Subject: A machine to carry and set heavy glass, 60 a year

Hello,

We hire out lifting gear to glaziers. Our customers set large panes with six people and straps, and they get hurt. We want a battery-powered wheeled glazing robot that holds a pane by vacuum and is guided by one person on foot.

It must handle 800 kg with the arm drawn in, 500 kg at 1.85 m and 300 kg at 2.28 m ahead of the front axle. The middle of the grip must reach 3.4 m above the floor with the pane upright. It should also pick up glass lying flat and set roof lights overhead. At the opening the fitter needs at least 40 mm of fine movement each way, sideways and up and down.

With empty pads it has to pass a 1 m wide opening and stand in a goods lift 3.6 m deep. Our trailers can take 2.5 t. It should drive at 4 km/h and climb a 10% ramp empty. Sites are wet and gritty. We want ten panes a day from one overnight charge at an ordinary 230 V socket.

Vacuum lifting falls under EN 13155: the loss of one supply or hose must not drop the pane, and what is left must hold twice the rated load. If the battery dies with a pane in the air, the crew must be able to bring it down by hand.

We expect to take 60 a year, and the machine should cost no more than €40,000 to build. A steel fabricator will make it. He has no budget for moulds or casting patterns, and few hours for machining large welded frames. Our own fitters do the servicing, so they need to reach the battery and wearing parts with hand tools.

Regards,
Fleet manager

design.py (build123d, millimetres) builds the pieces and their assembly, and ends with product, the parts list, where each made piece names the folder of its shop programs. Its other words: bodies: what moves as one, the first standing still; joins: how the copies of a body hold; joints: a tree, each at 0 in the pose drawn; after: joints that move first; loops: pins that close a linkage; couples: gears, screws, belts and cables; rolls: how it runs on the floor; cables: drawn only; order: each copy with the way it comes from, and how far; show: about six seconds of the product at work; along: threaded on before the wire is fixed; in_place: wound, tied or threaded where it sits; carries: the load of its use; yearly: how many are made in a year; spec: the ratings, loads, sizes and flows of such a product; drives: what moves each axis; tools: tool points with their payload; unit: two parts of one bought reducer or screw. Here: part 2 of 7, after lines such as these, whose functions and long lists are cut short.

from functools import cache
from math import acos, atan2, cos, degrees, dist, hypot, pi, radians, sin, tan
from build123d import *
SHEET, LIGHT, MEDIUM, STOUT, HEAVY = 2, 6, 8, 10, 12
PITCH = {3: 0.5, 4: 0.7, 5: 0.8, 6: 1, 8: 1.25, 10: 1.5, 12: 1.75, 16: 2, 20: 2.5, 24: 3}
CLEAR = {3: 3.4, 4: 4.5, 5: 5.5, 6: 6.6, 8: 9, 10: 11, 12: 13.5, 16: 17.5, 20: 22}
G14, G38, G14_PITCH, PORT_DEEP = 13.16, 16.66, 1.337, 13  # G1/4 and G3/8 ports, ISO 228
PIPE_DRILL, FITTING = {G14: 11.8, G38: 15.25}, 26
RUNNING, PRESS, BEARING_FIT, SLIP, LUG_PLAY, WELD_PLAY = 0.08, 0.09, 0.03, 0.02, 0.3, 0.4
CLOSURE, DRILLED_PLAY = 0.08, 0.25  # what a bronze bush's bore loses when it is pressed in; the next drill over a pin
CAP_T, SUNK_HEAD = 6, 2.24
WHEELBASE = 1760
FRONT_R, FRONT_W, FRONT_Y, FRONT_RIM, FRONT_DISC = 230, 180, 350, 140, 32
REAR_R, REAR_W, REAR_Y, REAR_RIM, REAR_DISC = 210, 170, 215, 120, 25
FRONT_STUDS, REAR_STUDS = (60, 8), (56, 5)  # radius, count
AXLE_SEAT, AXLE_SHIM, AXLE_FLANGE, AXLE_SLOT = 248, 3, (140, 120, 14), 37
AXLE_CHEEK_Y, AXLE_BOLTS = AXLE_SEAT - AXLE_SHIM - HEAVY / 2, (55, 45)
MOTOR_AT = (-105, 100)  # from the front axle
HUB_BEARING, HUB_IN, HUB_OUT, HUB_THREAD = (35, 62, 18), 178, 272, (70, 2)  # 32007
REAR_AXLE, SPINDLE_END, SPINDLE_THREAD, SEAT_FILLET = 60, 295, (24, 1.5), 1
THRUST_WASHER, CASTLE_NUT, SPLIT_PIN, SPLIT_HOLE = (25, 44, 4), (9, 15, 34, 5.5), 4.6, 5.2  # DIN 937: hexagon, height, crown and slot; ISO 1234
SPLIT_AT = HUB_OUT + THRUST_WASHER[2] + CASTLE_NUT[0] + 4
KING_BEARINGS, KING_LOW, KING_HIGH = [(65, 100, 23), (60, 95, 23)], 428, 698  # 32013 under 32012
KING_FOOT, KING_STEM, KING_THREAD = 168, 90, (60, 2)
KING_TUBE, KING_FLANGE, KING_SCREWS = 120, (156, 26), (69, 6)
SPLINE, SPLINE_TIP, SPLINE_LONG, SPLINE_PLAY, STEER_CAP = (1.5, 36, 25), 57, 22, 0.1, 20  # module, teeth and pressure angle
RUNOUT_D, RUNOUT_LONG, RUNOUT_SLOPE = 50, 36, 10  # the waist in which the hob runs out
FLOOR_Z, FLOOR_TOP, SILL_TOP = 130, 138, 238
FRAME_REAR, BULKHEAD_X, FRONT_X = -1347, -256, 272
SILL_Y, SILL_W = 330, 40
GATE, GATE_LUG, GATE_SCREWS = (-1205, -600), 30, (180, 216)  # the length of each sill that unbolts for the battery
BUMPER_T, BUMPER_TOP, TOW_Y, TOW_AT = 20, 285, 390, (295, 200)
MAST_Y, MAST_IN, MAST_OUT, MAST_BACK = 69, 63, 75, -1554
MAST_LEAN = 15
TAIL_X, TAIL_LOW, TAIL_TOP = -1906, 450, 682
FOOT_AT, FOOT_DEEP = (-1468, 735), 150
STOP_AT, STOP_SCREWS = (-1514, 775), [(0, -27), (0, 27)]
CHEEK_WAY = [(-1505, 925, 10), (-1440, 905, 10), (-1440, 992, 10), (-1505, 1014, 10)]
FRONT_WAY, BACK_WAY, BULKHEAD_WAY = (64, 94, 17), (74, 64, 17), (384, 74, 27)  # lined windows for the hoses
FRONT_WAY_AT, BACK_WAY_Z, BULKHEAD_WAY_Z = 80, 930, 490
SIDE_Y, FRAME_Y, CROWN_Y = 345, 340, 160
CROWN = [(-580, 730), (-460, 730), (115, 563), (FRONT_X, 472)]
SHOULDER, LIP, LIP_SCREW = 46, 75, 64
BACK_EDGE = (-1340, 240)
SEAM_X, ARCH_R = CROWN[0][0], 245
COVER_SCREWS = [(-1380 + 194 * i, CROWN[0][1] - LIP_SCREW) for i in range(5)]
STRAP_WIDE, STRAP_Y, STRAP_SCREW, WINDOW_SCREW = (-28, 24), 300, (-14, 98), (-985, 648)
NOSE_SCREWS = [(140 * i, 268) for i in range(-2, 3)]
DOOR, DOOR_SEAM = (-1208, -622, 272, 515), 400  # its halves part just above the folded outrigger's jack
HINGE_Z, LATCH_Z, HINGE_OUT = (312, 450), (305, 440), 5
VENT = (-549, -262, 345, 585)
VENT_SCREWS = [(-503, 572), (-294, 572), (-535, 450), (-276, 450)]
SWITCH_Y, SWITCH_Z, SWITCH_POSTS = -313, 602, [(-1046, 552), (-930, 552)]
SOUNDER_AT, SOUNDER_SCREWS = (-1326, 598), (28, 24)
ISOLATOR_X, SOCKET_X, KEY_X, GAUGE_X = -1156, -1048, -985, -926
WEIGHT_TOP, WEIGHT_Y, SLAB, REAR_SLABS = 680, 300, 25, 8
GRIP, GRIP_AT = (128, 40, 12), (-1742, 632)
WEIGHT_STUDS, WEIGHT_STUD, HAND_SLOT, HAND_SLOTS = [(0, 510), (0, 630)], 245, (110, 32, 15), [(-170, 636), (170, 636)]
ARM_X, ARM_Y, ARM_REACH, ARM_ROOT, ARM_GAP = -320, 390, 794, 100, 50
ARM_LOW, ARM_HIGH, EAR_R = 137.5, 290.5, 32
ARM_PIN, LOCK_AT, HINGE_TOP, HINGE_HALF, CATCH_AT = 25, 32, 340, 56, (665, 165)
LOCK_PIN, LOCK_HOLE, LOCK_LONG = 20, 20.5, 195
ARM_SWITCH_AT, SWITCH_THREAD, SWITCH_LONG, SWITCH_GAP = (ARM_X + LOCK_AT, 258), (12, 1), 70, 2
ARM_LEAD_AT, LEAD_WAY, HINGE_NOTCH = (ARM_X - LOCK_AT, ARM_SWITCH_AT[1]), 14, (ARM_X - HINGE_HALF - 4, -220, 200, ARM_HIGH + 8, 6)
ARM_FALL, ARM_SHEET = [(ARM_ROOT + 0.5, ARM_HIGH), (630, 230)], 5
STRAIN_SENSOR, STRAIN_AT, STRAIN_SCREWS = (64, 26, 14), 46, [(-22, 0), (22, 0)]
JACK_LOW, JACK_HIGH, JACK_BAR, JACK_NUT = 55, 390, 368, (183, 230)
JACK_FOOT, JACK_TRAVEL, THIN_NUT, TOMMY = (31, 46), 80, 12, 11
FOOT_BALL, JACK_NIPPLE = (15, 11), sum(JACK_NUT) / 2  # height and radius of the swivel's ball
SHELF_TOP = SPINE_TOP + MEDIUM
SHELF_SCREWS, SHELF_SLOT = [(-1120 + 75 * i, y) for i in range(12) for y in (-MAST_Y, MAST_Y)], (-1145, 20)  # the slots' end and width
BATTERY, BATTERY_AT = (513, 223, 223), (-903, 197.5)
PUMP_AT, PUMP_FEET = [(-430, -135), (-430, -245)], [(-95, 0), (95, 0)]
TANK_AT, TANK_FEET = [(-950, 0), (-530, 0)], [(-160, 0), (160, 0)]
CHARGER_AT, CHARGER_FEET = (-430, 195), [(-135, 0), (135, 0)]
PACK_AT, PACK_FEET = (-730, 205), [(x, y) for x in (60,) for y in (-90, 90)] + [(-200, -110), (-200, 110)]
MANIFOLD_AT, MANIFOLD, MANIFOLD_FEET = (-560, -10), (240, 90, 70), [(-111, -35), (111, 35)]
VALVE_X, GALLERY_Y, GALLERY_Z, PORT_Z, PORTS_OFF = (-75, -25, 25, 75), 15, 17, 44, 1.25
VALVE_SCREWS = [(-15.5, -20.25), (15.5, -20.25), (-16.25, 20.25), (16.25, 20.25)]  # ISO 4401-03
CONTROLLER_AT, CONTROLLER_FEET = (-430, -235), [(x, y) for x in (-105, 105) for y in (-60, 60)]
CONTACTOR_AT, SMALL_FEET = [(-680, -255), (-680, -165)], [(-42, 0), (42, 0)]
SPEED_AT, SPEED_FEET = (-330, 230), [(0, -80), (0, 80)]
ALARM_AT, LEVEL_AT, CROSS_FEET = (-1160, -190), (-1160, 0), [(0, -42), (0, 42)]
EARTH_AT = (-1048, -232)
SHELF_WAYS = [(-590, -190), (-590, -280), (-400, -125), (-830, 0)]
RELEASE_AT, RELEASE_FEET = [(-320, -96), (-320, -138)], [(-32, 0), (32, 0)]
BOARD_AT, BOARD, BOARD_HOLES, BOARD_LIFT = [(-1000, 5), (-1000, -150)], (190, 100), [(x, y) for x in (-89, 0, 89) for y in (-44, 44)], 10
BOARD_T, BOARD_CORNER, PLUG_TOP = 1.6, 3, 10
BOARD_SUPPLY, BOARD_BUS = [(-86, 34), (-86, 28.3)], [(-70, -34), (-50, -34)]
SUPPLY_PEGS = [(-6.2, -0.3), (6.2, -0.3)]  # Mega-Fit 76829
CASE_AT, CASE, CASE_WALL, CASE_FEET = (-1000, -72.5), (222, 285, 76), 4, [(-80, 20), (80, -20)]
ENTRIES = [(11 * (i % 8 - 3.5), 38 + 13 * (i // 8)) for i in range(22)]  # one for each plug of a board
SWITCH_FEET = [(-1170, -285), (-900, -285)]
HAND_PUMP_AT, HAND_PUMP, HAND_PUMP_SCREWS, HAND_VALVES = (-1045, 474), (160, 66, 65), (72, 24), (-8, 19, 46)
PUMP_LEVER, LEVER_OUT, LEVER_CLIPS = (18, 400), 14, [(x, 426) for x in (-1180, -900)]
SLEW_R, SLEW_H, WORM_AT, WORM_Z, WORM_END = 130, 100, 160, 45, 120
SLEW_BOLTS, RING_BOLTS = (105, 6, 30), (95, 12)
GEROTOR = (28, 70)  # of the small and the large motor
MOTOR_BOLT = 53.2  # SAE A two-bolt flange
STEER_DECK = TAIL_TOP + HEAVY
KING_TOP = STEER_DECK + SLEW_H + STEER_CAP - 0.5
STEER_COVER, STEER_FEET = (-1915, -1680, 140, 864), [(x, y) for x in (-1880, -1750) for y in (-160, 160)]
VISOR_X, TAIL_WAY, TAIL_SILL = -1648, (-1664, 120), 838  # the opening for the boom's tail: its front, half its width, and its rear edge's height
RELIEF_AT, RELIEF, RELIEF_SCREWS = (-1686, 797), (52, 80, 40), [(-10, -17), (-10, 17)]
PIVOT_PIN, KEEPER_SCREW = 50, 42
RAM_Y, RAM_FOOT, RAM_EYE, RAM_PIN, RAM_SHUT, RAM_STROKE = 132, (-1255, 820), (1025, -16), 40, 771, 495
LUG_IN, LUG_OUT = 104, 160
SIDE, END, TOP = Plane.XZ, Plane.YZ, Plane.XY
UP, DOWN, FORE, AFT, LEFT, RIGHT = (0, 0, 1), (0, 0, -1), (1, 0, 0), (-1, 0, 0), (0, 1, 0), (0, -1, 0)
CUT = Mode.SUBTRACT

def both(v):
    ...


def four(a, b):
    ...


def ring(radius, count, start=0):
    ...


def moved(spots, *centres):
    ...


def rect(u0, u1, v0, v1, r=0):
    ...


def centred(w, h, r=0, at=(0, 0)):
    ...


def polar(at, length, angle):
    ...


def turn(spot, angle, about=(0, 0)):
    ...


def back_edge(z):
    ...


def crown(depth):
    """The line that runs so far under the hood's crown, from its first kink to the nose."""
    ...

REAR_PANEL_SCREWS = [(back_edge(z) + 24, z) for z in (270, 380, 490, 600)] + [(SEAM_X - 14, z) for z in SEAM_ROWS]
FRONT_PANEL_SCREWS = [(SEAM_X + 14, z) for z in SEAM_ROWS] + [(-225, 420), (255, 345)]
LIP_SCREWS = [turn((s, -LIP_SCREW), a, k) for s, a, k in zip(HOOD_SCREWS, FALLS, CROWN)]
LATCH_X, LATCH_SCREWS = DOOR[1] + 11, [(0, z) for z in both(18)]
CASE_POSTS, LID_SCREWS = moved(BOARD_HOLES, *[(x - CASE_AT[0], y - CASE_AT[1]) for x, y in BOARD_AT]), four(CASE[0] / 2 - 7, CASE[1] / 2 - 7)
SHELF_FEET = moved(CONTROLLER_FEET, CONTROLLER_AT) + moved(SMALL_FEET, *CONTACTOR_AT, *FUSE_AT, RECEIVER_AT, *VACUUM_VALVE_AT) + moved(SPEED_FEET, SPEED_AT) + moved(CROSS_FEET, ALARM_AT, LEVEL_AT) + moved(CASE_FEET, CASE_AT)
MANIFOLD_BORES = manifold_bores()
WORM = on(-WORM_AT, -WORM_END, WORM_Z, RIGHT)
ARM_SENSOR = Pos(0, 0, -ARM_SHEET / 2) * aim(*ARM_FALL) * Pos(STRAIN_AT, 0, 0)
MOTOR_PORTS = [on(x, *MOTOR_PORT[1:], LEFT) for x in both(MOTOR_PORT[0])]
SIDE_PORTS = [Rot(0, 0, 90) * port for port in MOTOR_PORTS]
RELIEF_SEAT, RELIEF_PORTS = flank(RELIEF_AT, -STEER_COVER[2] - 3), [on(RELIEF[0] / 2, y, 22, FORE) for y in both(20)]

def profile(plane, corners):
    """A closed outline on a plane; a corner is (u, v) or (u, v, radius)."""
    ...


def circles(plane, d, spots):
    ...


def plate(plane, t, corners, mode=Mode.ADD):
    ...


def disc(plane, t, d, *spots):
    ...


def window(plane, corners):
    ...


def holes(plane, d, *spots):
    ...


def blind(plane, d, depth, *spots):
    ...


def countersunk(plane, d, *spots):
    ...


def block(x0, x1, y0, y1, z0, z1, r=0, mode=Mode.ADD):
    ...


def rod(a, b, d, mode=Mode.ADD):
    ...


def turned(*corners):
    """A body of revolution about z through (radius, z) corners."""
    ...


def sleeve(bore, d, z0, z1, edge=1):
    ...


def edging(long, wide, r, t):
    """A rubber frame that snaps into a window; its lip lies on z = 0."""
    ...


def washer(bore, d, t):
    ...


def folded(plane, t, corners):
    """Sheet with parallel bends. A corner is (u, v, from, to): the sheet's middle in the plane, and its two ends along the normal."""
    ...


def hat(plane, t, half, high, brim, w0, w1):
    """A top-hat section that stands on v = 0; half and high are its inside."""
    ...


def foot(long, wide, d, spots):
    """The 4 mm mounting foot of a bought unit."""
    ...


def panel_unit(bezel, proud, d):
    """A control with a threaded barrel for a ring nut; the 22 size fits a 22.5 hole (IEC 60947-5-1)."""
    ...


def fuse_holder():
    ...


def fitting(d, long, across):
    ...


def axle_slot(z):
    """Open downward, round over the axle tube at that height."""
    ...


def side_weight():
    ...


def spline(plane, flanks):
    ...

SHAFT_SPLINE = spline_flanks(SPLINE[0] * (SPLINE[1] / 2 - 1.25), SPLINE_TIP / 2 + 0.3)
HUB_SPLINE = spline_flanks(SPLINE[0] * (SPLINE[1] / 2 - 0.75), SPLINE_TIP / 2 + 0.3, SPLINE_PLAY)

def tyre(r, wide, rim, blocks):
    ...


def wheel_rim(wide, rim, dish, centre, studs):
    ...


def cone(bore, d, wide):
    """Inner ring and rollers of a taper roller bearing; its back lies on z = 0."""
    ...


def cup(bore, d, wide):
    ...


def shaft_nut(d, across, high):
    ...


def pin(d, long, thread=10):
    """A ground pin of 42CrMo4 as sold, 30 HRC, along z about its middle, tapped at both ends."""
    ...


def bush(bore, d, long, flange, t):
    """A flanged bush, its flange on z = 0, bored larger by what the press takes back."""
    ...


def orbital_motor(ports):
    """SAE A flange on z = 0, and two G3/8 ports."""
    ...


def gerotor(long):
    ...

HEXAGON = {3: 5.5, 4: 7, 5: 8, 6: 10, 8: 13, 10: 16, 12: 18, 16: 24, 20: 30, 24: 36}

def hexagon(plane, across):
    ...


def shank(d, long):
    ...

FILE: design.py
@cache
def make_tail_floor():
    # Rests on the kingpin tube's flange; with holes for the key that reaches the steering drive's screws
    with BuildPart() as part:
        plate(TOP, HEAVY, rect(TAIL_X + WHEELBASE, 270, -MAST_OUT - 12, MAST_OUT + 12, 6))
        holes(TOP, KING_TUBE + LUG_PLAY)
        holes(TOP, 8, *ring(*KING_SCREWS))
        holes(TOP, 21, *[p for p in ring(*SLEW_BOLTS) if abs(p[1]) < MAST_IN])
    return part.part


@cache
def make_steering_deck():
    with BuildPart() as part:
        plate(TOP, HEAVY, rect(TAIL_X + WHEELBASE, MAST_BACK + WHEELBASE, -176, 176, 12))
        holes(TOP, KING_TUBE + LUG_PLAY)
        holes(TOP, CLEAR[12], *ring(*SLEW_BOLTS))
        holes(TOP, 6, *moved(STEER_FEET, (WHEELBASE, 0)))
    return part.part


@cache
def make_tail_plate():
    with BuildPart() as part:
        plate(END, 20, rect(-MAST_OUT, MAST_OUT, TAIL_LOW, TAIL_TOP))
        holes(END, 16, *WEIGHT_STUDS)
    return part.part


@cache
def make_kingpin_tube():
    # A cartridge that is bolted in, so that no weld draws its two bearing seats; its top centres the steering drive
    (low, high), wide = ((d - BEARING_FIT) / 2 for _, d, _ in KING_BEARINGS), KING_BEARINGS[0][2]
    r, rim, face = (KING_TUBE - RUNNING) / 2, KING_FLANGE[0] / 2, TAIL_LOW - HEAVY
    foot = face - KING_FLANGE[1]
    with BuildPart() as part:
        turned((low + 1, foot), (rim - 1, foot), (rim, foot + 1), (rim, face), (r, face), (r, KING_HIGH - 1), (r - 1, KING_HIGH), (high + 1, KING_HIGH), (high, KING_HIGH - 1), (high, KING_HIGH - wide),
               (43, KING_HIGH - wide), (43, KING_LOW + wide), (low, KING_LOW + wide), (low, foot + 1))
        holes(TOP, CLEAR[8], *ring(*KING_SCREWS))
    return part.part


@cache
def make_front_bulkhead():
    # Takes the spines and sills behind, the axle cheeks in front and the outriggers' hinges on its ears
    sill, wall = SILL_Y + SILL_W / 2, FRAME_Y - LIGHT / 2
    with BuildPart() as part:
        plate(END, HEAVY, [(-sill, FLOOR_Z), (sill, FLOOR_Z), (sill, HINGE_TOP), (wall, HINGE_TOP), (wall, 560), (-wall, 560), (-wall, HINGE_TOP), (-sill, HINGE_TOP)])
        window(END, centred(*BULKHEAD_WAY, (0, BULKHEAD_WAY_Z)))
    return part.part


@cache
def make_axle_cheek():
    # The transaxle comes up into its slot
    back, front = BULKHEAD_X + HEAVY / 2, FRONT_X - BUMPER_T
    with BuildPart() as part:
        plate(SIDE, HEAVY, [(back, FLOOR_TOP), (front, FLOOR_TOP), (front, BUMPER_TOP - 30), (60, 440, 60), (back, 470)])
        window(SIDE, axle_slot(FRONT_R))
        holes(SIDE, 12, *moved(four(*AXLE_BOLTS), (0, FRONT_R)))
    return part.part


@cache
def make_bumper():
    with BuildPart() as part:
        plate(END, BUMPER_T, rect(-425, 425, FLOOR_Z + 4, BUMPER_TOP, 10))
        holes(END, 6, *NOSE_SCREWS)
    return part.part


@cache
def make_tow_lug():
    with BuildPart() as part:
        plate(SIDE, HEAVY, [(FRONT_X, TOW_AT[1] - 36), (TOW_AT[0] + 30, TOW_AT[1] - 26, 26), (TOW_AT[0] + 30, TOW_AT[1] + 26, 26), (FRONT_X, TOW_AT[1] + 36)])
        holes(SIDE, 26, TOW_AT)
    return part.part


@cache
def make_side_frame():
    # Carries the covers in tapped holes; behind the front panel it is open down to the vacuum pumps and the charger
    top = CROWN[0][1] - 52
    with BuildPart() as part:
        plate(SIDE, LIGHT, [(back_edge(SILL_TOP) + 1, SILL_TOP), (0, SILL_TOP), (0, BUMPER_TOP), (FRONT_X, BUMPER_TOP), *crown(52)[::-1], (back_edge(top) + 1, top)])
        holes(SIDE, 2 * ARCH_R + 4, (0, FRONT_R))
        window(SIDE, [(back_edge(282) + 50, 282, 15), (GATE[0] - 1, 282, 10), (GATE[0] - 1, 200), (GATE[1] + 1, 200), (GATE[1] + 1, SILL_TOP + 2), (DOOR[1] - 10, SILL_TOP + 2), (DOOR[1] - 10, 640, 15), (back_edge(640) + 50, 640, 15)])
        window(SIDE, rect(BULKHEAD_X - HEAVY / 2 - 0.2, -200, 200, HINGE_TOP + 0.2))
        window(SIDE, rect(*HINGE_NOTCH))
        window(SIDE, rect(VENT[0] + 28, VENT[1] - 28, VENT[2] + 12, VENT[3] - 26, 10))
        window(SIDE, rect(VENT[0] + 28, ARM_X - 10, SILL_TOP + 12, VENT[2] + 60, 10))
        holes(SIDE, 6, *COVER_SCREWS, *LIP_SCREWS, *REAR_PANEL_SCREWS, *FRONT_PANEL_SCREWS, *VENT_SCREWS)
        holes(SIDE, 4, WINDOW_SCREW, *moved(LATCH_SCREWS, *[(LATCH_X, z) for z in LATCH_Z]))
    return part.part


@cache
def make_rear_wall():
    # Leans with the mast; v runs up it from the sill
    def up(depth):
        return (CROWN[0][1] - depth - BACK_EDGE[1]) / cos(radians(MAST_LEAN))

    wall = FRAME_Y - LIGHT / 2
    with BuildPart() as part:
        plate(END, LIGHT, [(MAST_OUT, 0), (wall, 0), (wall, up(SHOULDER + 4)), (CROWN_Y, up(6)), (MAST_OUT, up(6))])
    return part.part


@cache
def make_foot_back():
    # The box at the mast's foot carries the lift cylinders
    with BuildPart() as part:
        plate(END, STOUT, [(MAST_OUT, 0), (LUG_OUT - HEAVY / 2, 0), (LUG_OUT - HEAVY / 2, 80), (MAST_OUT, 145)])
    return part.part


@cache
def make_foot_front():
    with BuildPart() as part:
        plate(END, HEAVY, [(MAST_OUT, -36), (LUG_OUT - HEAVY / 2, -36), (LUG_OUT - HEAVY / 2, 80), (MAST_OUT, 145)])
    return part.part


@cache
def make_foot_lid():
    with BuildPart() as part:
        plate(TOP.offset(2), 4, rect(0, FOOT_DEEP, 0, hypot(LUG_OUT - HEAVY / 2 - MAST_OUT, 65)))
    return part.part


@cache
def make_outer_lug():
    with BuildPart() as part:
        plate(SIDE, HEAVY, [FOOT_AT, (-1300, FOOT_AT[1]), polar(RAM_FOOT, 36, -48), polar(RAM_FOOT, 36, 90), turn((FOOT_DEEP, 80), MAST_LEAN, FOOT_AT), turn((0, 80), MAST_LEAN, FOOT_AT)])
        disc(SIDE, HEAVY, 72, RAM_FOOT)
        holes(SIDE, RAM_PIN + LUG_PLAY, RAM_FOOT)
    return part.part


@cache
def make_inner_lug():
    with BuildPart() as part:
        plate(SIDE, HEAVY, [turn((FOOT_DEEP, -32), MAST_LEAN, FOOT_AT), polar(RAM_FOOT, 36, -55), polar(RAM_FOOT, 36, 90), turn((FOOT_DEEP, 80), MAST_LEAN, FOOT_AT)])
        disc(SIDE, HEAVY, 72, RAM_FOOT)
        holes(SIDE, RAM_PIN + LUG_PLAY, RAM_FOOT)
    return part.part


@cache
def make_hinge_back():
    # The outrigger's ears stop against it, shut and open
    with BuildPart() as part:
        plate(SIDE, MEDIUM, rect(-HINGE_HALF - 6, BULKHEAD_X + HEAVY / 2 - ARM_X, FLOOR_Z - 8, HINGE_TOP, 6))
        holes(SIDE, SWITCH_THREAD[0], (LOCK_AT, ARM_SWITCH_AT[1]))
        holes(SIDE, LEAD_WAY, (-LOCK_AT, ARM_LEAD_AT[1]))
    return part.part


@cache
def make_hinge_plate():
    # One lock hole for the folded arm and one for the spread arm
    with BuildPart() as part:
        plate(TOP, HEAVY, [(-HINGE_HALF, -EAR_R), (HINGE_HALF, -EAR_R), (HINGE_HALF, 54, 8), (-HINGE_HALF, 54, 8)])
        holes(TOP, ARM_PIN + LUG_PLAY)
        holes(TOP, LOCK_HOLE, *[(x, LOCK_AT) for x in both(LOCK_AT)])
    return part.part


@cache
def make_hinge_rib():
    # Leads the upper hinge plate's thrust into the bulkhead and the spine; a key reaches the pump's and the charger's screws through it
    rear, front, out = ARM_X - HINGE_HALF, BULKHEAD_X - HEAVY / 2, ARM_Y - EAR_R - MEDIUM
    with BuildPart() as part:
        plate(TOP, HEAVY, [(rear, out), (rear, out - 50), (front - 40, MAST_OUT), (front, MAST_OUT), (front, out)])
        holes(TOP, 18, (PUMP_AT[1][0] + PUMP_FEET[1][0], -PUMP_AT[1][1]), (CHARGER_AT[0] + CHARGER_FEET[1][0], CHARGER_AT[1]))
    return part.part


@cache
def make_hinge_web():
    with BuildPart() as part:
        plate(SIDE, LIGHT, rect(-50, 50, ARM_LOW + 0.5 + HEAVY, ARM_HIGH - 0.5 - HEAVY))
    return part.part


@cache
def make_front_edging():
    # Front edging
    with BuildPart() as part:
        edging(*FRONT_WAY, MEDIUM)
    return part.part


@cache
def make_back_edging():
    # Back edging
    with BuildPart() as part:
        edging(*BACK_WAY, MEDIUM)
    return part.part


@cache
def make_bulkhead_edging():
    # Bulkhead edging
    with BuildPart() as part:
        edging(*BULKHEAD_WAY, HEAVY)
    return part.part


@cache
def make_cheek_edging():
    # Lines the window where the hoses leave the mast
    with BuildPart() as part:
        for y, t, out in ((0, HEAVY, 0), *[(y, 2, 1.2) for y in both(HEAVY / 2 + 1)]):
            with BuildSketch(SIDE.offset(y)):
                add(profile(TOP, CHEEK_WAY))
                offset(amount=out)
                offset(profile(TOP, CHEEK_WAY), amount=-2, mode=CUT)
            extrude(amount=t / 2, both=True)
    return part.part


@cache
def make_pivot_bush():
    with BuildPart() as part:
        bush(PIVOT_PIN, 60, 45, 76, 3.5)
    return part.part


# Running gear


@cache
def make_transaxle_case():
    # Gear case, axle tubes and their flanges
    with BuildPart() as part:
        rod((0, -355, 0), (0, 355, 0), 70)
        disc(SIDE, 140, 200)
        disc(SIDE, 140, 170, MOTOR_AT)
        for y in both(AXLE_SEAT + HEAVY / 2):
            plate(SIDE.offset(y), HEAVY, centred(*AXLE_FLANGE))
            blind(SIDE.offset(y + HEAVY / 2), CLEAR[12], HEAVY, *four(*AXLE_BOLTS))
        rod((MOTOR_AT[0], -70, MOTOR_AT[1]), (MOTOR_AT[0], -150, MOTOR_AT[1]), 140)
        rod((0, -60, 0), (0, 60, 0), 184, CUT)
        rod((MOTOR_AT[0], -60, MOTOR_AT[1]), (MOTOR_AT[0], 60, MOTOR_AT[1]), 120, CUT)
        rod((MOTOR_AT[0], -140, MOTOR_AT[1]), (MOTOR_AT[0], 70, MOTOR_AT[1]), 25.1, CUT)
        holes(SIDE, 36.1)
    return part.part


@cache
def make_axle_shim():
    # Dropped between flange and cheek, 0 to 6 thick to suit the frame as welded; the pack is drawn as one leaf
    with BuildPart() as part:
        plate(SIDE, AXLE_SHIM, centred(*AXLE_FLANGE))
        window(SIDE, axle_slot(0))
        holes(SIDE, CLEAR[12], *four(*AXLE_BOLTS))
    return part.part


@cache
def make_traction_motor():
    # Stator, encoder cap and terminal box
    with BuildPart() as part:
        rod((0, 0, 0), (0, 140, 0), 170)
        rod((0, 140, 0), (0, 158, 0), 90)
        block(-35, 35, 30, 110, 70, 105, 5)
        rod((0, 14, 0), (0, 126, 0), 92, CUT)
        rod((0, 0, 0), (0, 150, 0), 25.1, CUT)
    return part.part


@cache
def make_traction_rotor():
    # Rotor with the first stage
    with BuildPart() as part:
        rod((0, -138, 0), (0, 218, 0), 25)
        rod((0, 86, 0), (0, 194, 0), 90)
        rod((0, -59, 0), (0, 59, 0), 112)
    return part.part


@cache
def make_half_shaft():
    # Differential half, shaft and wheel flange; z = 0 is the wheel's middle
    with BuildPart() as part:
        turned((0, 0.5 - FRONT_Y), (88, 0.5 - FRONT_Y), (88, 30 - FRONT_Y), (45, 34 - FRONT_Y), (45, 59.8 - FRONT_Y), (18, 59.8 - FRONT_Y), (18, 5.2), (42, 5.2), (42, FRONT_DISC - 14), (78, FRONT_DISC - 14), (78, FRONT_DISC),
               (42, FRONT_DISC), (42, 62, 4), (26, 62), (24, 84, 8), (0, 84))
        holes(TOP.offset(FRONT_DISC), 12, *ring(*FRONT_STUDS))
    return part.part


@cache
def make_front_tyre():
    with BuildPart() as part:
        tyre(FRONT_R, FRONT_W, FRONT_RIM, 36)
    return part.part


@cache
def make_front_rim():
    with BuildPart() as part:
        wheel_rim(FRONT_W, FRONT_RIM, FRONT_DISC, 42.1, FRONT_STUDS)
    return part.part


@cache
def make_rear_tyre():
    with BuildPart() as part:
        tyre(REAR_R, REAR_W, REAR_RIM, 36)
    return part.part


@cache
def make_rear_rim():
    with BuildPart() as part:
        wheel_rim(REAR_W, REAR_RIM, REAR_DISC, 38.1, REAR_STUDS)
    return part.part


@cache
def make_kingpin():
    # The lower cone is pressed on a short seat, the upper one slides and is set by the nut; a spline takes the steering torque
    r, low, high, tip = KING_STEM / 2, (KING_BEARINGS[0][0] + BEARING_FIT) / 2, (KING_BEARINGS[1][0] - SLIP) / 2, SPLINE_TIP / 2
    over, under, teeth = KING_LOW + 24, KING_HIGH - 28, KING_TOP - SPLINE_LONG
    with BuildPart() as part:
        turned((0, KING_FOOT), (r - 2, KING_FOOT), (r, KING_FOOT + 2), (r, KING_LOW - 1), (r - 1, KING_LOW), (low, KING_LOW, SEAT_FILLET), (low, over), (low - 1, over + 4), (low - 1, under - 4), (high, under),
               (high, KING_HIGH + 14), (tip, KING_HIGH + 16), (tip, teeth - RUNOUT_LONG), (RUNOUT_D / 2, teeth - RUNOUT_LONG + RUNOUT_SLOPE), (RUNOUT_D / 2, teeth - RUNOUT_SLOPE),
               (tip, teeth), (tip, KING_TOP - 1), (tip - 1, KING_TOP), (0, KING_TOP))
        holes(SIDE, REAR_AXLE + DRILLED_PLAY, (0, REAR_R))
        waist = TOP.offset(teeth - RUNOUT_SLOPE)
        extrude(circles(waist, SPLINE_TIP + 2, [(0, 0)]) - spline(waist, SHAFT_SPLINE), amount=SPLINE_LONG + RUNOUT_SLOPE, dir=UP, mode=CUT)
    return part.part


@cache
def make_rear_axle():
    # At each end two 32007 cones slide on; a castle nut is drawn up, backed off to the next slot and pinned
    r, seat, end = REAR_AXLE / 2, (HUB_BEARING[0] - SLIP) / 2, SPINDLE_THREAD[0] / 2
    half = [(r, HUB_IN - 6, 0), (r - 6, HUB_IN, 0), (seat, HUB_IN, SEAT_FILLET), (seat, HUB_OUT - 2, 0), (seat - 1, HUB_OUT - 1, 0), (end, HUB_OUT - 1, 0), (end, SPINDLE_END - 1, 0), (end - 1, SPINDLE_END, 0), (0, SPINDLE_END, 0)]
    with BuildPart() as part:
        turned(*half, *[(a, -z, round_) for a, z, round_ in half[::-1]])
        holes(SIDE, SPLIT_HOLE, *[(0, z) for z in both(SPLIT_AT)])
    return part.part


@cache
def make_axle_nut():
    # Castle nut
    flats, high, crown, slot = CASTLE_NUT
    with BuildPart() as part:
        extrude(hexagon(TOP, HEXAGON[SPINDLE_THREAD[0]]), amount=flats)
        rod((0, 0, flats), (0, 0, high), crown)
        for angle in (0, 60, 120):
            plate(TOP.rotated((0, 0, angle)).offset(high), 2 * (high - flats), centred(slot, 2 * crown), CUT)
        holes(TOP, SPINDLE_THREAD[0])
    return part.part


@cache
def make_thrust_washer():
    # Thrust washer
    with BuildPart() as part:
        washer(*THRUST_WASHER)
    return part.part


@cache
def make_split_pin():
    # Its eye lies in a slot of the nut, and its legs are bent round the crown behind the opposite one
    crown, eye = CASTLE_NUT[2] / 2, SPINDLE_THREAD[0] / 2 + 3.5
    with BuildPart() as part:
        sleeve(2 * crown + 0.05, 2 * crown + SPLIT_PIN, -2, 2)
        window(TOP, rect(-2 * crown, 2 * crown, -2 * crown, 14))
        rod((0, -eye, 0), (0, crown + 1, 0), SPLIT_PIN)
        disc(END, SPLIT_PIN + 0.2, 7.6, (-eye, 0))
    return part.part


@cache
def make_rear_hub():
    # z = 0 is the wheel's middle
    a, b, seat, wide = HUB_IN - REAR_Y, HUB_OUT - REAR_Y, (HUB_BEARING[1] - BEARING_FIT) / 2, HUB_BEARING[2]
    with BuildPart() as part:
        turned((seat + 1, a), (39, a), (40, a + 1), (40, REAR_DISC - 14), (71, REAR_DISC - 14), (72, REAR_DISC - 13), (72, REAR_DISC - 1), (71, REAR_DISC), (38, REAR_DISC), (38, b - 4), (HUB_THREAD[0] / 2, b - 4), (HUB_THREAD[0] / 2, b + 9), (HUB_THREAD[0] / 2 - 1, b + 10),
               (seat + 1, b + 10), (seat, b + 9), (seat, b - wide), (26, b - wide), (26, a + wide), (seat, a + wide), (seat, a + 1))
        holes(TOP, 12, *ring(*REAR_STUDS))
    return part.part


@cache
def make_hub_cap():
    r = HUB_THREAD[0] / 2
    with BuildPart() as part:
        turned((r, 0), (r + 2.5, 0), (r + 2.5, 10), (24, 12), (22, 26, 8), (0, 26), (0, 24.5), (20.5, 24.5, 7), (22.5, 10.5), (r - 4, 8), (r, 8))
    return part.part


@cache
def make_hub_cone():
    with BuildPart() as part:
        cone(*HUB_BEARING)
    return part.part


@cache
def make_hub_cup():
    with BuildPart() as part:
        cup(*HUB_BEARING)
    return part.part


@cache
def make_kingpin_cone(which):
    with BuildPart() as part:
        cone(*KING_BEARINGS[which])
    return part.part


@cache
def make_kingpin_cup(which):
    with BuildPart() as part:
        cup(*KING_BEARINGS[which])
    return part.part


@cache
def make_kingpin_nut():
    with BuildPart() as part:
        shaft_nut(KING_THREAD[0], 80, 11)
    return part.part


@cache
def make_steering_cap():
    # Screwed to the drive's ring, it turns the kingpin by its spline and floats on it endwise
    with BuildPart() as part:
        disc(TOP, STEER_CAP, 232)
        countersunk(TOP.offset(STEER_CAP / 2), 12, *ring(RING_BOLTS[0], 6))
        extrude(spline(TOP, HUB_SPLINE), amount=STEER_CAP, both=True, mode=CUT)
    return part.part


@cache
def make_slew_housing():
    # Sealed housing, with its pilot recess, the worm's barrel, motor pad and encoder
    with BuildPart() as part:
        turned((50, 5), (KING_TUBE / 2, 5), (KING_TUBE / 2, 0), (SLEW_R - 3, 0), (SLEW_R, 3), (SLEW_R, 82), (SLEW_R - 4, 86), (50, 86))
        rod((-WORM_AT, -WORM_END, WORM_Z), (-WORM_AT, WORM_END, WORM_Z), 80)
        block(-WORM_AT, -80, -85, 85, 8, 82)
        rod((-WORM_AT, WORM_END, WORM_Z), (-WORM_AT, WORM_END + 34, WORM_Z), 66)
        pad = Plane(WORM)
        plate(pad.offset(-8), 16, centred(132, 88, 30))
        revolve(profile(SIDE, [(62, 24), (126, 24), (126, 66), (112.2, 66), (112.2, 86), (62, 86)]), Axis.Z, mode=CUT)
        blind(pad, 70, 2 * WORM_END - 12)
        blind(pad, 82.5, 7)
        blind(pad, 12, 16, *[(x, 0) for x in both(MOTOR_BOLT)])
        blind(-TOP, 12, 22, *[(u, -v) for u, v in ring(*SLEW_BOLTS)])
    return part.part


@cache
def make_slew_ring():
    # Worm wheel and output ring
    with BuildPart() as part:
        turned((62.1, 24.1), (124, 24.1), (124.9, WORM_Z), (124, 65.9), (112, 65.9), (112, 87), (122, 87), (122, SLEW_H), (62.1, SLEW_H))
        blind(TOP.offset(SLEW_H), 12, 22, *ring(*RING_BOLTS))
    return part.part


@cache
def make_slew_worm():
    # With a keyed 25 mm socket for the motor
    with BuildPart() as part:
        turned((0, -227.8), (34.9, -227.8), (34.9, -205), (20, -205), (20, -165), (34, -160), (34.9, -WORM_END), (34, -80), (20, -75), (20, -50), (34.9, -50), (34.9, -8), (12.5, -8), (12.5, -48), (0, -48))
        block(-4, 4, 0, 15.5, -48, -8, mode=CUT)
    return part.part


@cache
def make_orbital_motor():
    with BuildPart() as part:
        orbital_motor(MOTOR_PORTS)
        rod((0, 0, 74), (0, 0, 74 + GEROTOR[0]), 56, CUT)
    return part.part


@cache
def make_motor_shaft():
    # Keyed shaft and gerotor
    with BuildPart() as part:
        gerotor(GEROTOR[0])
    return part.part


@cache
def make_rotation_motor():
    # Its ports face the middle, so that the hoses clear the yoke at full swing
    with BuildPart() as part:
        orbital_motor(SIDE_PORTS)
        rod((0, 0, 74), (0, 0, 74 + GEROTOR[0]), 56, CUT)
    return part.part


@cache
def make_swing_motor():
    with BuildPart() as part:
        orbital_motor(SIDE_PORTS)
        rod((0, 0, 74), (0, 0, 74 + GEROTOR[1]), 56, CUT)
    return part.part


@cache
def make_swing_motor_shaft():
    # Swing motor shaft
    with BuildPart() as part:
        gerotor(GEROTOR[1])
    return part.part


@cache
def make_steering_cover():
    # The boom's tail dips into the opening at full lift, and passes every edge by a finger's 25 (ISO 13854)
    x0, x1, half, top = STEER_COVER
    high = top - STEER_DECK
    with BuildPart() as part:
        hat(END, 3, half, high - 3, 176, x0, VISOR_X)
        window(SIDE, rect(x1, VISOR_X + 20, -20, high - 22, 8))
        window(TOP, rect(x0 - 20, TAIL_WAY[0], *both(TAIL_WAY[1]), 10))
        holes(TOP, CLEAR[6], *STEER_FEET)
        blind(SIDE.offset(half + 3), CLEAR[6], 3, *moved(RELIEF_SCREWS, (RELIEF_AT[0], RELIEF_AT[1] - STEER_DECK)))
    return part.part


@cache
def make_steering_back():
    with BuildPart() as part:
        plate(END, 5, [(-STEER_COVER[2], 0), (STEER_COVER[2], 0), *[(y, STEER_COVER[3] - 3 - STEER_DECK, 4) for y in both(STEER_COVER[2])[::-1]]])
        holes(END, 5, *[(y, 100) for y in both(42)])
        holes(END, 14, (0, 100))
        window(END, rect(*both(TAIL_WAY[1]), TAIL_SILL - STEER_DECK, STEER_COVER[3], 10))
    return part.part


@cache
def make_junction_box():
    with BuildPart() as part:
        foot(104, 60, 5, SMALL_FEET)
        block(-34, 34, -30, 30, 4, 34, 5)
        for y in both(14):
            rod((0, y, 34), (0, y, 50), 20)
    return part.part


@cache
def make_relief_valve():
    # Teed across the steering motor's two lines
    long, high, deep = RELIEF
    with BuildPart() as part:
        plate(TOP.offset(deep / 2), deep, centred(long, high, 3))
        rod((0, -high / 2 - 10, deep / 2), (0, high / 2 + 10, deep / 2), 22)
        for port in RELIEF_PORTS:
            blind(Plane(port), G38, 12)
        blind(-TOP, 6, 12, *[(u, -v) for u, v in RELIEF_SCREWS])
    return part.part


# Counterweight


@cache
def make_side_weight():
    # The two inner plates of each stack pass under a screw of the steering drive
    with BuildPart() as part:
        side_weight()
        window(SIDE, centred(30, 24, 6, (-WHEELBASE, WEIGHT_TOP)))
    return part.part


@cache
def make_trim_weight():
    # 16 kg, carried by its slot
    with BuildPart() as part:
        side_weight()
    return part.part

@cache
def make_weight_grip():
    long, wide, r = GRIP
    with BuildPart() as part:
        plate(TOP.offset(-SLAB / 2), SLAB, centred(*GRIP))
        plate(TOP, 2 * SLAB - 4, centred(long - 4, wide - 4, r - 2), CUT)
    return part.part


@cache
def make_rear_weight():
    with BuildPart() as part:
        plate(END, SLAB, rect(-WEIGHT_Y, WEIGHT_Y, TAIL_LOW, WEIGHT_TOP, 12))
        holes(END, CLEAR[16], *WEIGHT_STUDS)
        for at in HAND_SLOTS:
            window(END, centred(*HAND_SLOT, at))
    return part.part


@cache
def make_weight_stud():
    # Weight stud
    with BuildPart() as part:
        rod((0, 0, 0), (0, 0, -WEIGHT_STUD), 16)
    return part.part


@cache
def make_weight_rod():
    with BuildPart() as part:
        rod((0, 0, 0), (0, 0, -656), 20)
    return part.part


@cache
def make_weight_washer():
    with BuildPart() as part:
        washer(22, 60, 4)
    return part.part


# Outriggers


@cache
def make_arm_side():
    # x runs out from the hinge
    tip = ARM_REACH + 30
    with BuildPart() as part:
        plate(SIDE, LIGHT, [(ARM_ROOT, 100), (150, 100, 10), (175, 128, 20), (580, 128, 20), (605, 112, 10), (695, 112, 10), (750, JACK_NUT[0], 25), (tip, JACK_NUT[0]), (tip, JACK_NUT[1]), ARM_FALL[1], (ARM_ROOT, ARM_HIGH)])
        window(SIDE, [(145, 166, 10), (295, 166, 10), (295, 227, 10), (145, 244, 10)])
        window(SIDE, [(337, 166, 10), (505, 166, 16), (505, 203, 16), (337, 222, 10)])
        holes(SIDE, 6, CATCH_AT, (ARM_REACH, JACK_NIPPLE))
    return part.part


@cache
def make_arm_top():
    with BuildPart() as part:
        folded(SIDE, ARM_SHEET, [(x, z - ARM_SHEET / 2, *both(ARM_GAP / 2)) for x, z in [*ARM_FALL, (ARM_REACH - 30, JACK_NUT[1])]])
        holes(Plane(ARM_SENSOR), CLEAR[6], *STRAIN_SCREWS)
    return part.part


@cache
def make_arm_root():
    with BuildPart() as part:
        plate(END, HEAVY, rect(-EAR_R + 1, EAR_R - 1, ARM_LOW, ARM_HIGH))
        holes(END, LEAD_WAY, (0, ARM_LEAD_AT[1]))
    return part.part


@cache
def make_arm_ear():
    # Its side stops the folded arm, its heel the spread arm
    e = EAR_R - 0.1
    with BuildPart() as part:
        plate(TOP, HEAVY, [(-e, -e, e), (ARM_ROOT, -e), (ARM_ROOT, e), (58, 54, 10), (-e, 54, 3)])
        holes(TOP, ARM_PIN + LUG_PLAY)
        holes(TOP, LOCK_HOLE, (LOCK_AT, LOCK_AT))
    return part.part


@cache
def make_jack_nut():
    with BuildPart() as part:
        block(-30, 30, -ARM_GAP / 2, ARM_GAP / 2, *JACK_NUT)
        holes(TOP, 24)
        rod((0, 0, JACK_NIPPLE), (0, ARM_GAP, JACK_NIPPLE), 3.5, CUT)
    return part.part


@cache
def make_jack_screw():
    # M24 spindle with a plain head for the tommy bar
    low = JACK_LOW + JACK_FOOT[0]
    with BuildPart() as part:
        turned((0, low), (11, low), (12, low + 1), (12, JACK_BAR - 30), (11, JACK_BAR - 30), (11, JACK_HIGH - 1), (10, JACK_HIGH), (0, JACK_HIGH))
        holes(END, TOMMY, (0, JACK_BAR))
    return part.part


@cache
def make_jack_foot():
    # It stands still on the ground, and lies flat on a slope, while the screw turns
    with BuildPart() as part:
        turned((0, 0), (51, 0), (52, 1), (52, 10), (20, 22), (0, 22))
        with Locations((0, 0, FOOT_BALL[0])):
            Sphere(FOOT_BALL[1] + 0.05, mode=CUT)
    return part.part


@cache
def make_foot_socket():
    low, top = JACK_FOOT
    with BuildPart() as part:
        turned((0, FOOT_BALL[0]), (6.5, FOOT_BALL[0]), (6.5, 25), (17, 27), (17, top), (12, top), (12, low - 1), (0, low - 1))
        with Locations((0, 0, FOOT_BALL[0])):
            Sphere(FOOT_BALL[1])
    return part.part


@cache
def make_jack_lock_nut():
    # One locks the foot's socket, one stops the screw at the end of its travel
    with BuildPart() as part:
        extrude(hexagon(TOP, HEXAGON[24]), amount=THIN_NUT)
        holes(TOP, 24)
    return part.part


@cache
def make_tommy_bar():
    with BuildPart() as part:
        rod((-45, 0, 0), (105, 0, 0), TOMMY + 0.04)
    return part.part


@cache
def make_tommy_grip():
    with BuildPart() as part:
        rod((58, 0, 0), (110, 0, 0), 19)
        rod((58, 0, 0), (105, 0, 0), TOMMY, CUT)
    return part.part


@cache
def make_arm_pin():
    with BuildPart() as part:
        pin(ARM_PIN, ARM_HIGH - ARM_LOW + 2 * HEAVY)
    return part.part


@cache
def make_lock_pin():
    # Drops through both ears and both hinge plates
    r = LOCK_PIN / 2
    with BuildPart() as part:
        turned((0, -LOCK_LONG), (r - 3, -LOCK_LONG), (r, 6 - LOCK_LONG), (r, 0), (15, 0), (15, 12, 3), (0, 12))
        plate(TOP.offset(6), 5, rect(0, 54, -19, 19, 12))
        window(TOP, rect(16, 49, -14, 14, 7))
    return part.part


@cache
def make_strain_sensor():
    # Under the arm's top, it reads the bending that the jack's load makes
    long, wide, high = STRAIN_SENSOR
    with BuildPart() as part:
        plate(TOP.offset(-high / 2), high, centred(long, wide, 4))
        blind(TOP, 6, high - 1, *STRAIN_SCREWS)
    return part.part


@cache
def make_arm_switch():
    # Stands free between the hinge plates and senses the lock pin in the spread arm's hole
    with BuildPart() as part:
        rod((0, 0, -SWITCH_LONG), (0, 0, 0), SWITCH_THREAD[0])
    return part.part


@cache
def make_switch_nut():
    # Switch nut
    with BuildPart() as part:
        extrude(hexagon(TOP, 17), amount=4)
        holes(TOP, SWITCH_THREAD[0])
    return part.part


@cache
def make_arm_handle():
    with BuildPart() as part:
        block(-14, 14, -58, 22, 0, 4, 4)
        block(-12, 12, -58, -10, 4, 12, 3)
        holes(TOP, CLEAR[6])
    return part.part


@cache
def make_pin_cap():
    # End washer of the 25 and 30 pins
    with BuildPart() as part:
        washer(CLEAR[10], 40, CAP_T)
    return part.part


@cache
def make_large_pin_cap():
    with BuildPart() as part:
        washer(CLEAR[12], 52, CAP_T)
    return part.part


# Equipment under the covers


@cache
def make_battery():
    # Battery
    long, wide, high = BATTERY
    with BuildPart() as part:
        block(-long / 2, long / 2, -wide / 2, wide / 2, 0, high, 8)
        for y in both(70):
            rod((215, y, high), (215, y, high + 16), 22)
    return part.part


@cache
def make_battery_strap():
    # Battery strap
    with BuildPart() as part:
        hat(SIDE, 3, BATTERY[0] / 2 + 3, BATTERY[2], BATTERY[0] / 2 + 40, -20, 20)
        holes(TOP, CLEAR[8], *[(x, 0) for x in both(BATTERY[0] / 2 + 24)])
    return part.part


@cache
def make_vacuum_pump():
    # Vacuum pump
    with BuildPart() as part:
        foot(210, 80, 6, PUMP_FEET)
        rod((-78, 0, 42), (30, 0, 42), 76)
        block(20, 80, -38, 38, 4, 120, 8)
        rod((50, 0, 120), (50, 0, 138), 14)
    return part.part


@cache
def make_vacuum_tank():
    # Vacuum tank
    with BuildPart() as part:
        foot(344, 60, 6, TANK_FEET)
        barrel_ends = [(-140, 0, 56), (140, 0, 56)]
        rod(*barrel_ends, 106)
        rod((-137, 0, 56), (137, 0, 56), 101, CUT)
        rod((100, 0, 107), (100, 0, 124), 16)
        rod((100, 0, 100), (100, 0, 124), 8, CUT)
    return part.part


@cache
def make_charger():
    # Charger
    with BuildPart() as part:
        foot(294, 150, 6, CHARGER_FEET)
        block(-122, 122, -75, 75, 4, 70, 6)
        for i in range(-3, 4):
            block(-110, 110, 20 * i - 2, 20 * i + 2, 70, 90)
    return part.part


@cache
def make_shelf():
    # Carries the power pack, valves and electrics over the batteries, and closes the spines to a box against twisting; they are tapped through it after welding
    with BuildPart() as part:
        plate(TOP, MEDIUM, rect(-1200, -275, -328, 328, 12))
        for y in both(MAST_Y):
            window(TOP, rect(FRAME_REAR, SHELF_SLOT[0], y - SHELF_SLOT[1] / 2, y + SHELF_SLOT[1] / 2, 6))
        countersunk(TOP.offset(MEDIUM / 2), 8, *SHELF_SCREWS)
        holes(TOP, 8, *moved(PACK_FEET, PACK_AT), *moved(MANIFOLD_FEET, MANIFOLD_AT))
        holes(TOP, 6, *SHELF_FEET, *moved(RELEASE_FEET, *RELEASE_AT), *SWITCH_FEET, EARTH_AT)
        holes(TOP, 56, *SHELF_WAYS)
    return part.part


@cache
def make_earth_lock_washer():
    # Earth lock washer
    with BuildPart() as part:
        plate(TOP.offset(0.5), 1, [polar((0, 0), 5.5 - 0.8 * (i % 2), 15 * i) for i in range(24)])
        holes(TOP, 6.4, (0, 0))
    return part.part


@cache
def make_earth_lug():
    # Earth lug
    with BuildPart() as part:
        disc(TOP.offset(0.5), 1, 11)
        block(0, 16, -3, 3, 0, 1)
        rod((9, 0, 3), (16, 0, 3), 5)
        holes(TOP, 6.5, (0, 0))
    return part.part


@cache
def make_power_pack():
    # Motor, pump block and tank
    with BuildPart() as part:
        block(-215, 75, -122, 122, 0, 4, 6)
        holes(TOP, CLEAR[8], *PACK_FEET)
        block(10, 110, -65, 65, 4, 180, 6)
        block(-215, -185, -70, 70, 4, 40)
        rod((-400, 0, 112), (10, 0, 112), 200)
        rod((-397, 0, 112), (7, 0, 112), 194, CUT)
        rod((-90, 0, 112), (10, 0, 112), 80)
        rod((-320, 0, 210), (-320, 0, 238), 48)
        rod((110, 0, 112), (340, 0, 112), 128)
        for x in (250, 300):
            rod((x, 0, 170), (x, 0, 194), 16)
    return part.part


@cache
def make_manifold():
    # Four ISO 4401-03 stations on a pressure and a tank gallery, with G1/4 ports
    long, wide, high = MANIFOLD
    with BuildPart() as part:
        block(-long / 2, long / 2, -wide / 2, wide / 2, 0, high)
        galleries = [(y, GALLERY_Z) for y in both(GALLERY_Y)]
        holes(END, PIPE_DRILL[G38], *galleries)
        for x in both(long / 2):
            blind(END.offset(x + PORT_DEEP), G38, 2 * PORT_DEEP, *galleries)
        for at, way, d, deep, thread in MANIFOLD_BORES:
            mouth, way = Vector(at), Vector(way).normalized()
            rod(mouth - way, mouth + way * deep, (PIPE_DRILL.get(d) or d - PITCH[d]) if thread else d, CUT)
            if thread:
                rod(mouth, mouth + way * thread, d, CUT)
    return part.part


@cache
def make_gallery_plug():
    with BuildPart() as part:
        turned((0, 4), (11, 4), (11, 0), *shank(G38, 10))
        extrude(hexagon(TOP.offset(4), 8), amount=-6, mode=CUT)
    return part.part


@cache
def make_gallery_fitting():
    with BuildPart() as part:
        fitting(G38, 10, 22)
    return part.part


@cache
def make_port_fitting():
    with BuildPart() as part:
        fitting(G14, 10, 19)
    return part.part


@cache
def make_valve():
    # Valve
    with BuildPart() as part:
        block(-23, 23, -34, 34, 0, 42)
        rod((0, -98, 23), (0, 98, 23), 42)
        for y in both(66):
            block(-14, 14, y - 14, y + 14, 40, 72, 3)
        holes(TOP, CLEAR[5], *VALVE_SCREWS)
    return part.part


@cache
def make_traction_controller():
    # Traction controller
    with BuildPart() as part:
        foot(232, 150, 6, CONTROLLER_FEET)
        block(-92, 92, -72, 72, 4, 62, 10)
        for i in range(-2, 3):
            rod((34 * i, 35, 62), (34 * i, 35, 78), 18)
        block(-30, 30, -60, -30, 62, 80, 3)
    return part.part


@cache
def make_contactor():
    # Contactor
    with BuildPart() as part:
        foot(104, 56, 6, SMALL_FEET)
        block(-30, 30, -28, 28, 4, 92, 6)
        for x in both(17):
            rod((x, 0, 92), (x, 0, 110), 14)
    return part.part


@cache
def make_main_fuse():
    # Main fuse
    with BuildPart() as part:
        fuse_holder()
    return part.part


@cache
def make_control_fuse():
    # Control fuse
    with BuildPart() as part:
        fuse_holder()
    return part.part


@cache
def make_charge_fuse():
    # Charge fuse
    with BuildPart() as part:
        fuse_holder()
    return part.part


@cache
def make_vacuum_fuse():
    # Vacuum fuse
    with BuildPart() as part:
        fuse_holder()
    return part.part


@cache
def make_pump_fuse():
    # Pump fuse
    with BuildPart() as part:
        fuse_holder()
    return part.part


@cache
def make_pump_controller():
    # Runs the pump only as fast as the open valves ask, so that little oil crosses the relief valve
    with BuildPart() as part:
        foot(100, 180, 6, SPEED_FEET)
        block(-48, 48, -68, 68, 4, 56, 8)
        for i in range(4):
            rod((-20, 32 * i - 48, 56), (-20, 32 * i - 48, 72), 18)
        block(14, 38, -30, 30, 56, 72, 3)
    return part.part


@cache
def make_alarm_unit():
    # Alarm unit
    with BuildPart() as part:
        foot(60, 104, 6, CROSS_FEET)
        block(-30, 30, -32, 32, 4, 80, 5)
    return part.part


@cache
def make_level_sensor():
    # Level sensor
    with BuildPart() as part:
        foot(50, 104, 6, CROSS_FEET)
        block(-24, 24, -30, 30, 4, 32, 5)
    return part.part


@cache
def make_radio_receiver():
    # Radio receiver
    with BuildPart() as part:
        foot(104, 84, 6, SMALL_FEET)
        block(-32, 32, -42, 42, 4, 120, 6)
        rod((0, 20, 120), (0, 20, 135), 9)
    return part.part


@cache
def make_vacuum_valve():
    # Keeps its tank charged
    with BuildPart() as part:
        foot(104, 50, 6, SMALL_FEET)
        block(-32, 32, -22, 22, 4, 50, 3)
        rod((-14, 0, 50), (-14, 0, 96), 30)
        rod((18, 0, 50), (18, 0, 80), 22)
    return part.part


@cache
def make_release_valve():
    # Joins its circuit's pad zones to the tank, or shuts the tank and vents them through its silencer
    with BuildPart() as part:
        foot(80, 40, 6, RELEASE_FEET)
        block(-24, 24, -19, 19, 4, 40, 3)
        for y in both(10):
            block(-6, 6, y - 9, y + 9, 40, 66, 2)
        for x in both(16):
            rod((x, 0, 40), (x, 0, 56), 15)
        rod((24, 13, 26), (40, 13, 26), 12)
    return part.part


@cache
def make_driver_board():
    # Twelve fused outputs, ten of them current-controlled for the valves, and six inputs for 24 V switches or 10 V sensors, on CAN
    with BuildPart() as part:
        plate(TOP.offset(BOARD_T / 2), BOARD_T, centred(*BOARD, BOARD_CORNER))
        holes(TOP, 3.2, *BOARD_HOLES)
        holes(TOP, 3, *moved(SUPPLY_PEGS, BOARD_SUPPLY[1]))
    return part.part


@cache
def make_board_case():
    # Keeps oil, water and dust off both boards; the entries are membranes that stay shut until a lead is pushed through
    long, wide, high = CASE
    with BuildPart() as part:
        block(-long / 2, long / 2, -wide / 2, wide / 2, 0, high, 6)
        block(CASE_WALL - long / 2, long / 2 - CASE_WALL, CASE_WALL - wide / 2, wide / 2 - CASE_WALL, CASE_WALL, high, 2, CUT)
        disc(TOP.offset(high / 2), high, 11, *LID_SCREWS)
        disc(TOP.offset(BOARD_LIFT / 2), BOARD_LIFT, 7, *CASE_POSTS)
        blind(TOP.offset(high), 4, 10, *LID_SCREWS)
        blind(TOP.offset(BOARD_LIFT), 3, 7, *CASE_POSTS)
        holes(TOP, CLEAR[6], *CASE_FEET)
        blind(END.offset(long / 2), 7.5, CASE_WALL, *moved(ENTRIES, *[(y - CASE_AT[1], 0) for _, y in BOARD_AT]))
    return part.part


@cache
def make_case_lid():
    # Case lid
    with BuildPart() as part:
        plate(TOP.offset(CASE_WALL / 2), CASE_WALL, centred(*CASE[:2], 6))
        holes(TOP, CLEAR[4], *LID_SCREWS)
    return part.part


@cache
def make_switch_panel():
    # Stands behind the side panel's two windows, and carries the hand pump behind the door
    with BuildPart() as part:
        folded(END, 3, [(y, z, -1215, -865) for y, z in [(SWITCH_Y + 48, SHELF_TOP + 1.5), (SWITCH_Y + 1.5, SHELF_TOP + 1.5), (SWITCH_Y + 1.5, 655)]])
        holes(TOP, CLEAR[6], *SWITCH_FEET)
        holes(SIDE, 22.5, (KEY_X, SWITCH_Z))
        holes(SIDE, 40.5, *[(x, SWITCH_Z) for x in (ISOLATOR_X, SOCKET_X, GAUGE_X)])
        holes(SIDE, CLEAR[6], *SWITCH_POSTS)
        window(SIDE, centred(126, 40, 12, HAND_PUMP_AT))
        holes(SIDE, CLEAR[6], *moved(four(*HAND_PUMP_SCREWS), HAND_PUMP_AT))
        holes(SIDE, 4, *LEVER_CLIPS)
    return part.part


@cache
def make_hand_pump():
    # The lever's socket and a knob each for lift and both extensions face the door; z = 0 is the back of the switch panel
    long, high, deep = HAND_PUMP
    with BuildPart() as part:
        plate(TOP.offset(-deep / 2), deep, centred(long, high, 4))
        rod((-44, 0, 0), (-44, 0, 28), 28)
        blind(TOP.offset(28), PUMP_LEVER[0] + 0.5, 60, (-44, 0))
        for x in HAND_VALVES:
            rod((x, 0, 0), (x, 0, 12), 10)
            rod((x, 0, 12), (x, 0, 26), 22)
        blind(TOP, 6, 12, *four(*HAND_PUMP_SCREWS))
    return part.part


@cache
def make_pump_lever():
    # Pump lever
    d, long = PUMP_LEVER
    with BuildPart() as part:
        rod((0, 0, 0), (long, 0, 0), d)
        holes(END, d - 5)
    return part.part


@cache
def make_lever_clip():
    # Lever clip
    r = PUMP_LEVER[0] / 2
    with BuildPart() as part:
        block(-8, 8, -r - 2.5, r + 2.5, 0, LEVER_OUT + 6)
        holes(END, 2 * r, (0, LEVER_OUT))
        window(END, rect(0.5 - r, r - 0.5, LEVER_OUT, 2 * LEVER_OUT))
        blind(TOP.offset(LEVER_OUT), 8.5, LEVER_OUT - 2.5)
        holes(TOP, CLEAR[4])
    return part.part


@cache
def make_isolator():
    with BuildPart() as part:
        panel_unit(56, 10, 40)
        block(-6, 6, -24, 24, 10, 26, 3)
    return part.part


@cache
def make_charge_socket():
    with BuildPart() as part:
        panel_unit(58, 18, 40)
        blind(TOP.offset(18), 44, 12)
        for u, v in ring(11, 3, 90):
            rod((u, v, 6), (u, v, 16), 5)
    return part.part


@cache
def make_key_switch():
    with BuildPart() as part:
        panel_unit(30, 8, 22)
        block(-1.5, 1.5, -11, 11, 8, 28)
    return part.part


@cache
def make_battery_gauge():
    with BuildPart() as part:
        panel_unit(54, 12, 40)
        blind(TOP.offset(12), 36, 3)
    return part.part


@cache
def make_stop_button():
    with BuildPart() as part:
        panel_unit(29, 14, 22)
        turned((0, 14), (20, 14), (20, 26, 6), (0, 30))
    return part.part


@cache
def make_stop_plate():
    # The thin panel that a 22 mm button clamps, over a hole in the mast
    with BuildPart() as part:
        plate(TOP.offset(SHEET / 2), SHEET, centred(38, 70, 6))
        holes(TOP, 22.5)
        holes(TOP, CLEAR[4], *STOP_SCREWS)
    return part.part


@cache
def make_ring_nut():
    with BuildPart() as part:
        extrude(hexagon(TOP, 27), amount=5)
        holes(TOP, 22)
    return part.part


@cache
def make_large_ring_nut():
    with BuildPart() as part:
        extrude(hexagon(TOP, 46), amount=5)
        holes(TOP, 40)
    return part.part


@cache
def make_signal_lamp():
    # z = 0 lies on the mast's front web; the lamp stands upright
    with BuildPart() as part:
        foot(36, 64, 6, [(0, y) for y in both(20)])
        upright = Vector(cos(radians(MAST_LEAN)), 0, sin(radians(MAST_LEAN)))
        root = Vector(-8, 0, 62)
        block(-14, 2, -9, 9, 4, 70)
        rod(root, root + upright * 60, 14)
        rod(root + upright * 60, root + upright * 100, 38)
        rod(root + upright * 100, root + upright * 170, 33)
    return part.part


@cache
def make_sounder():
    # Behind the right panel
    with BuildPart() as part:
        block(-35, 35, -31, 31, 0, 34, 6)
        rod((0, 0, 34), (0, 0, 46), 50)
        blind(-TOP, 4, 10, *four(*SOUNDER_SCREWS))
    return part.part


@cache
def make_panel_post():
    # Panel post
    with BuildPart() as part:
        extrude(hexagon(TOP, 10), amount=30)
        rod((0, 0, -10), (0, 0, 0), 6)
        blind(TOP.offset(30), 6, 12)
    return part.part
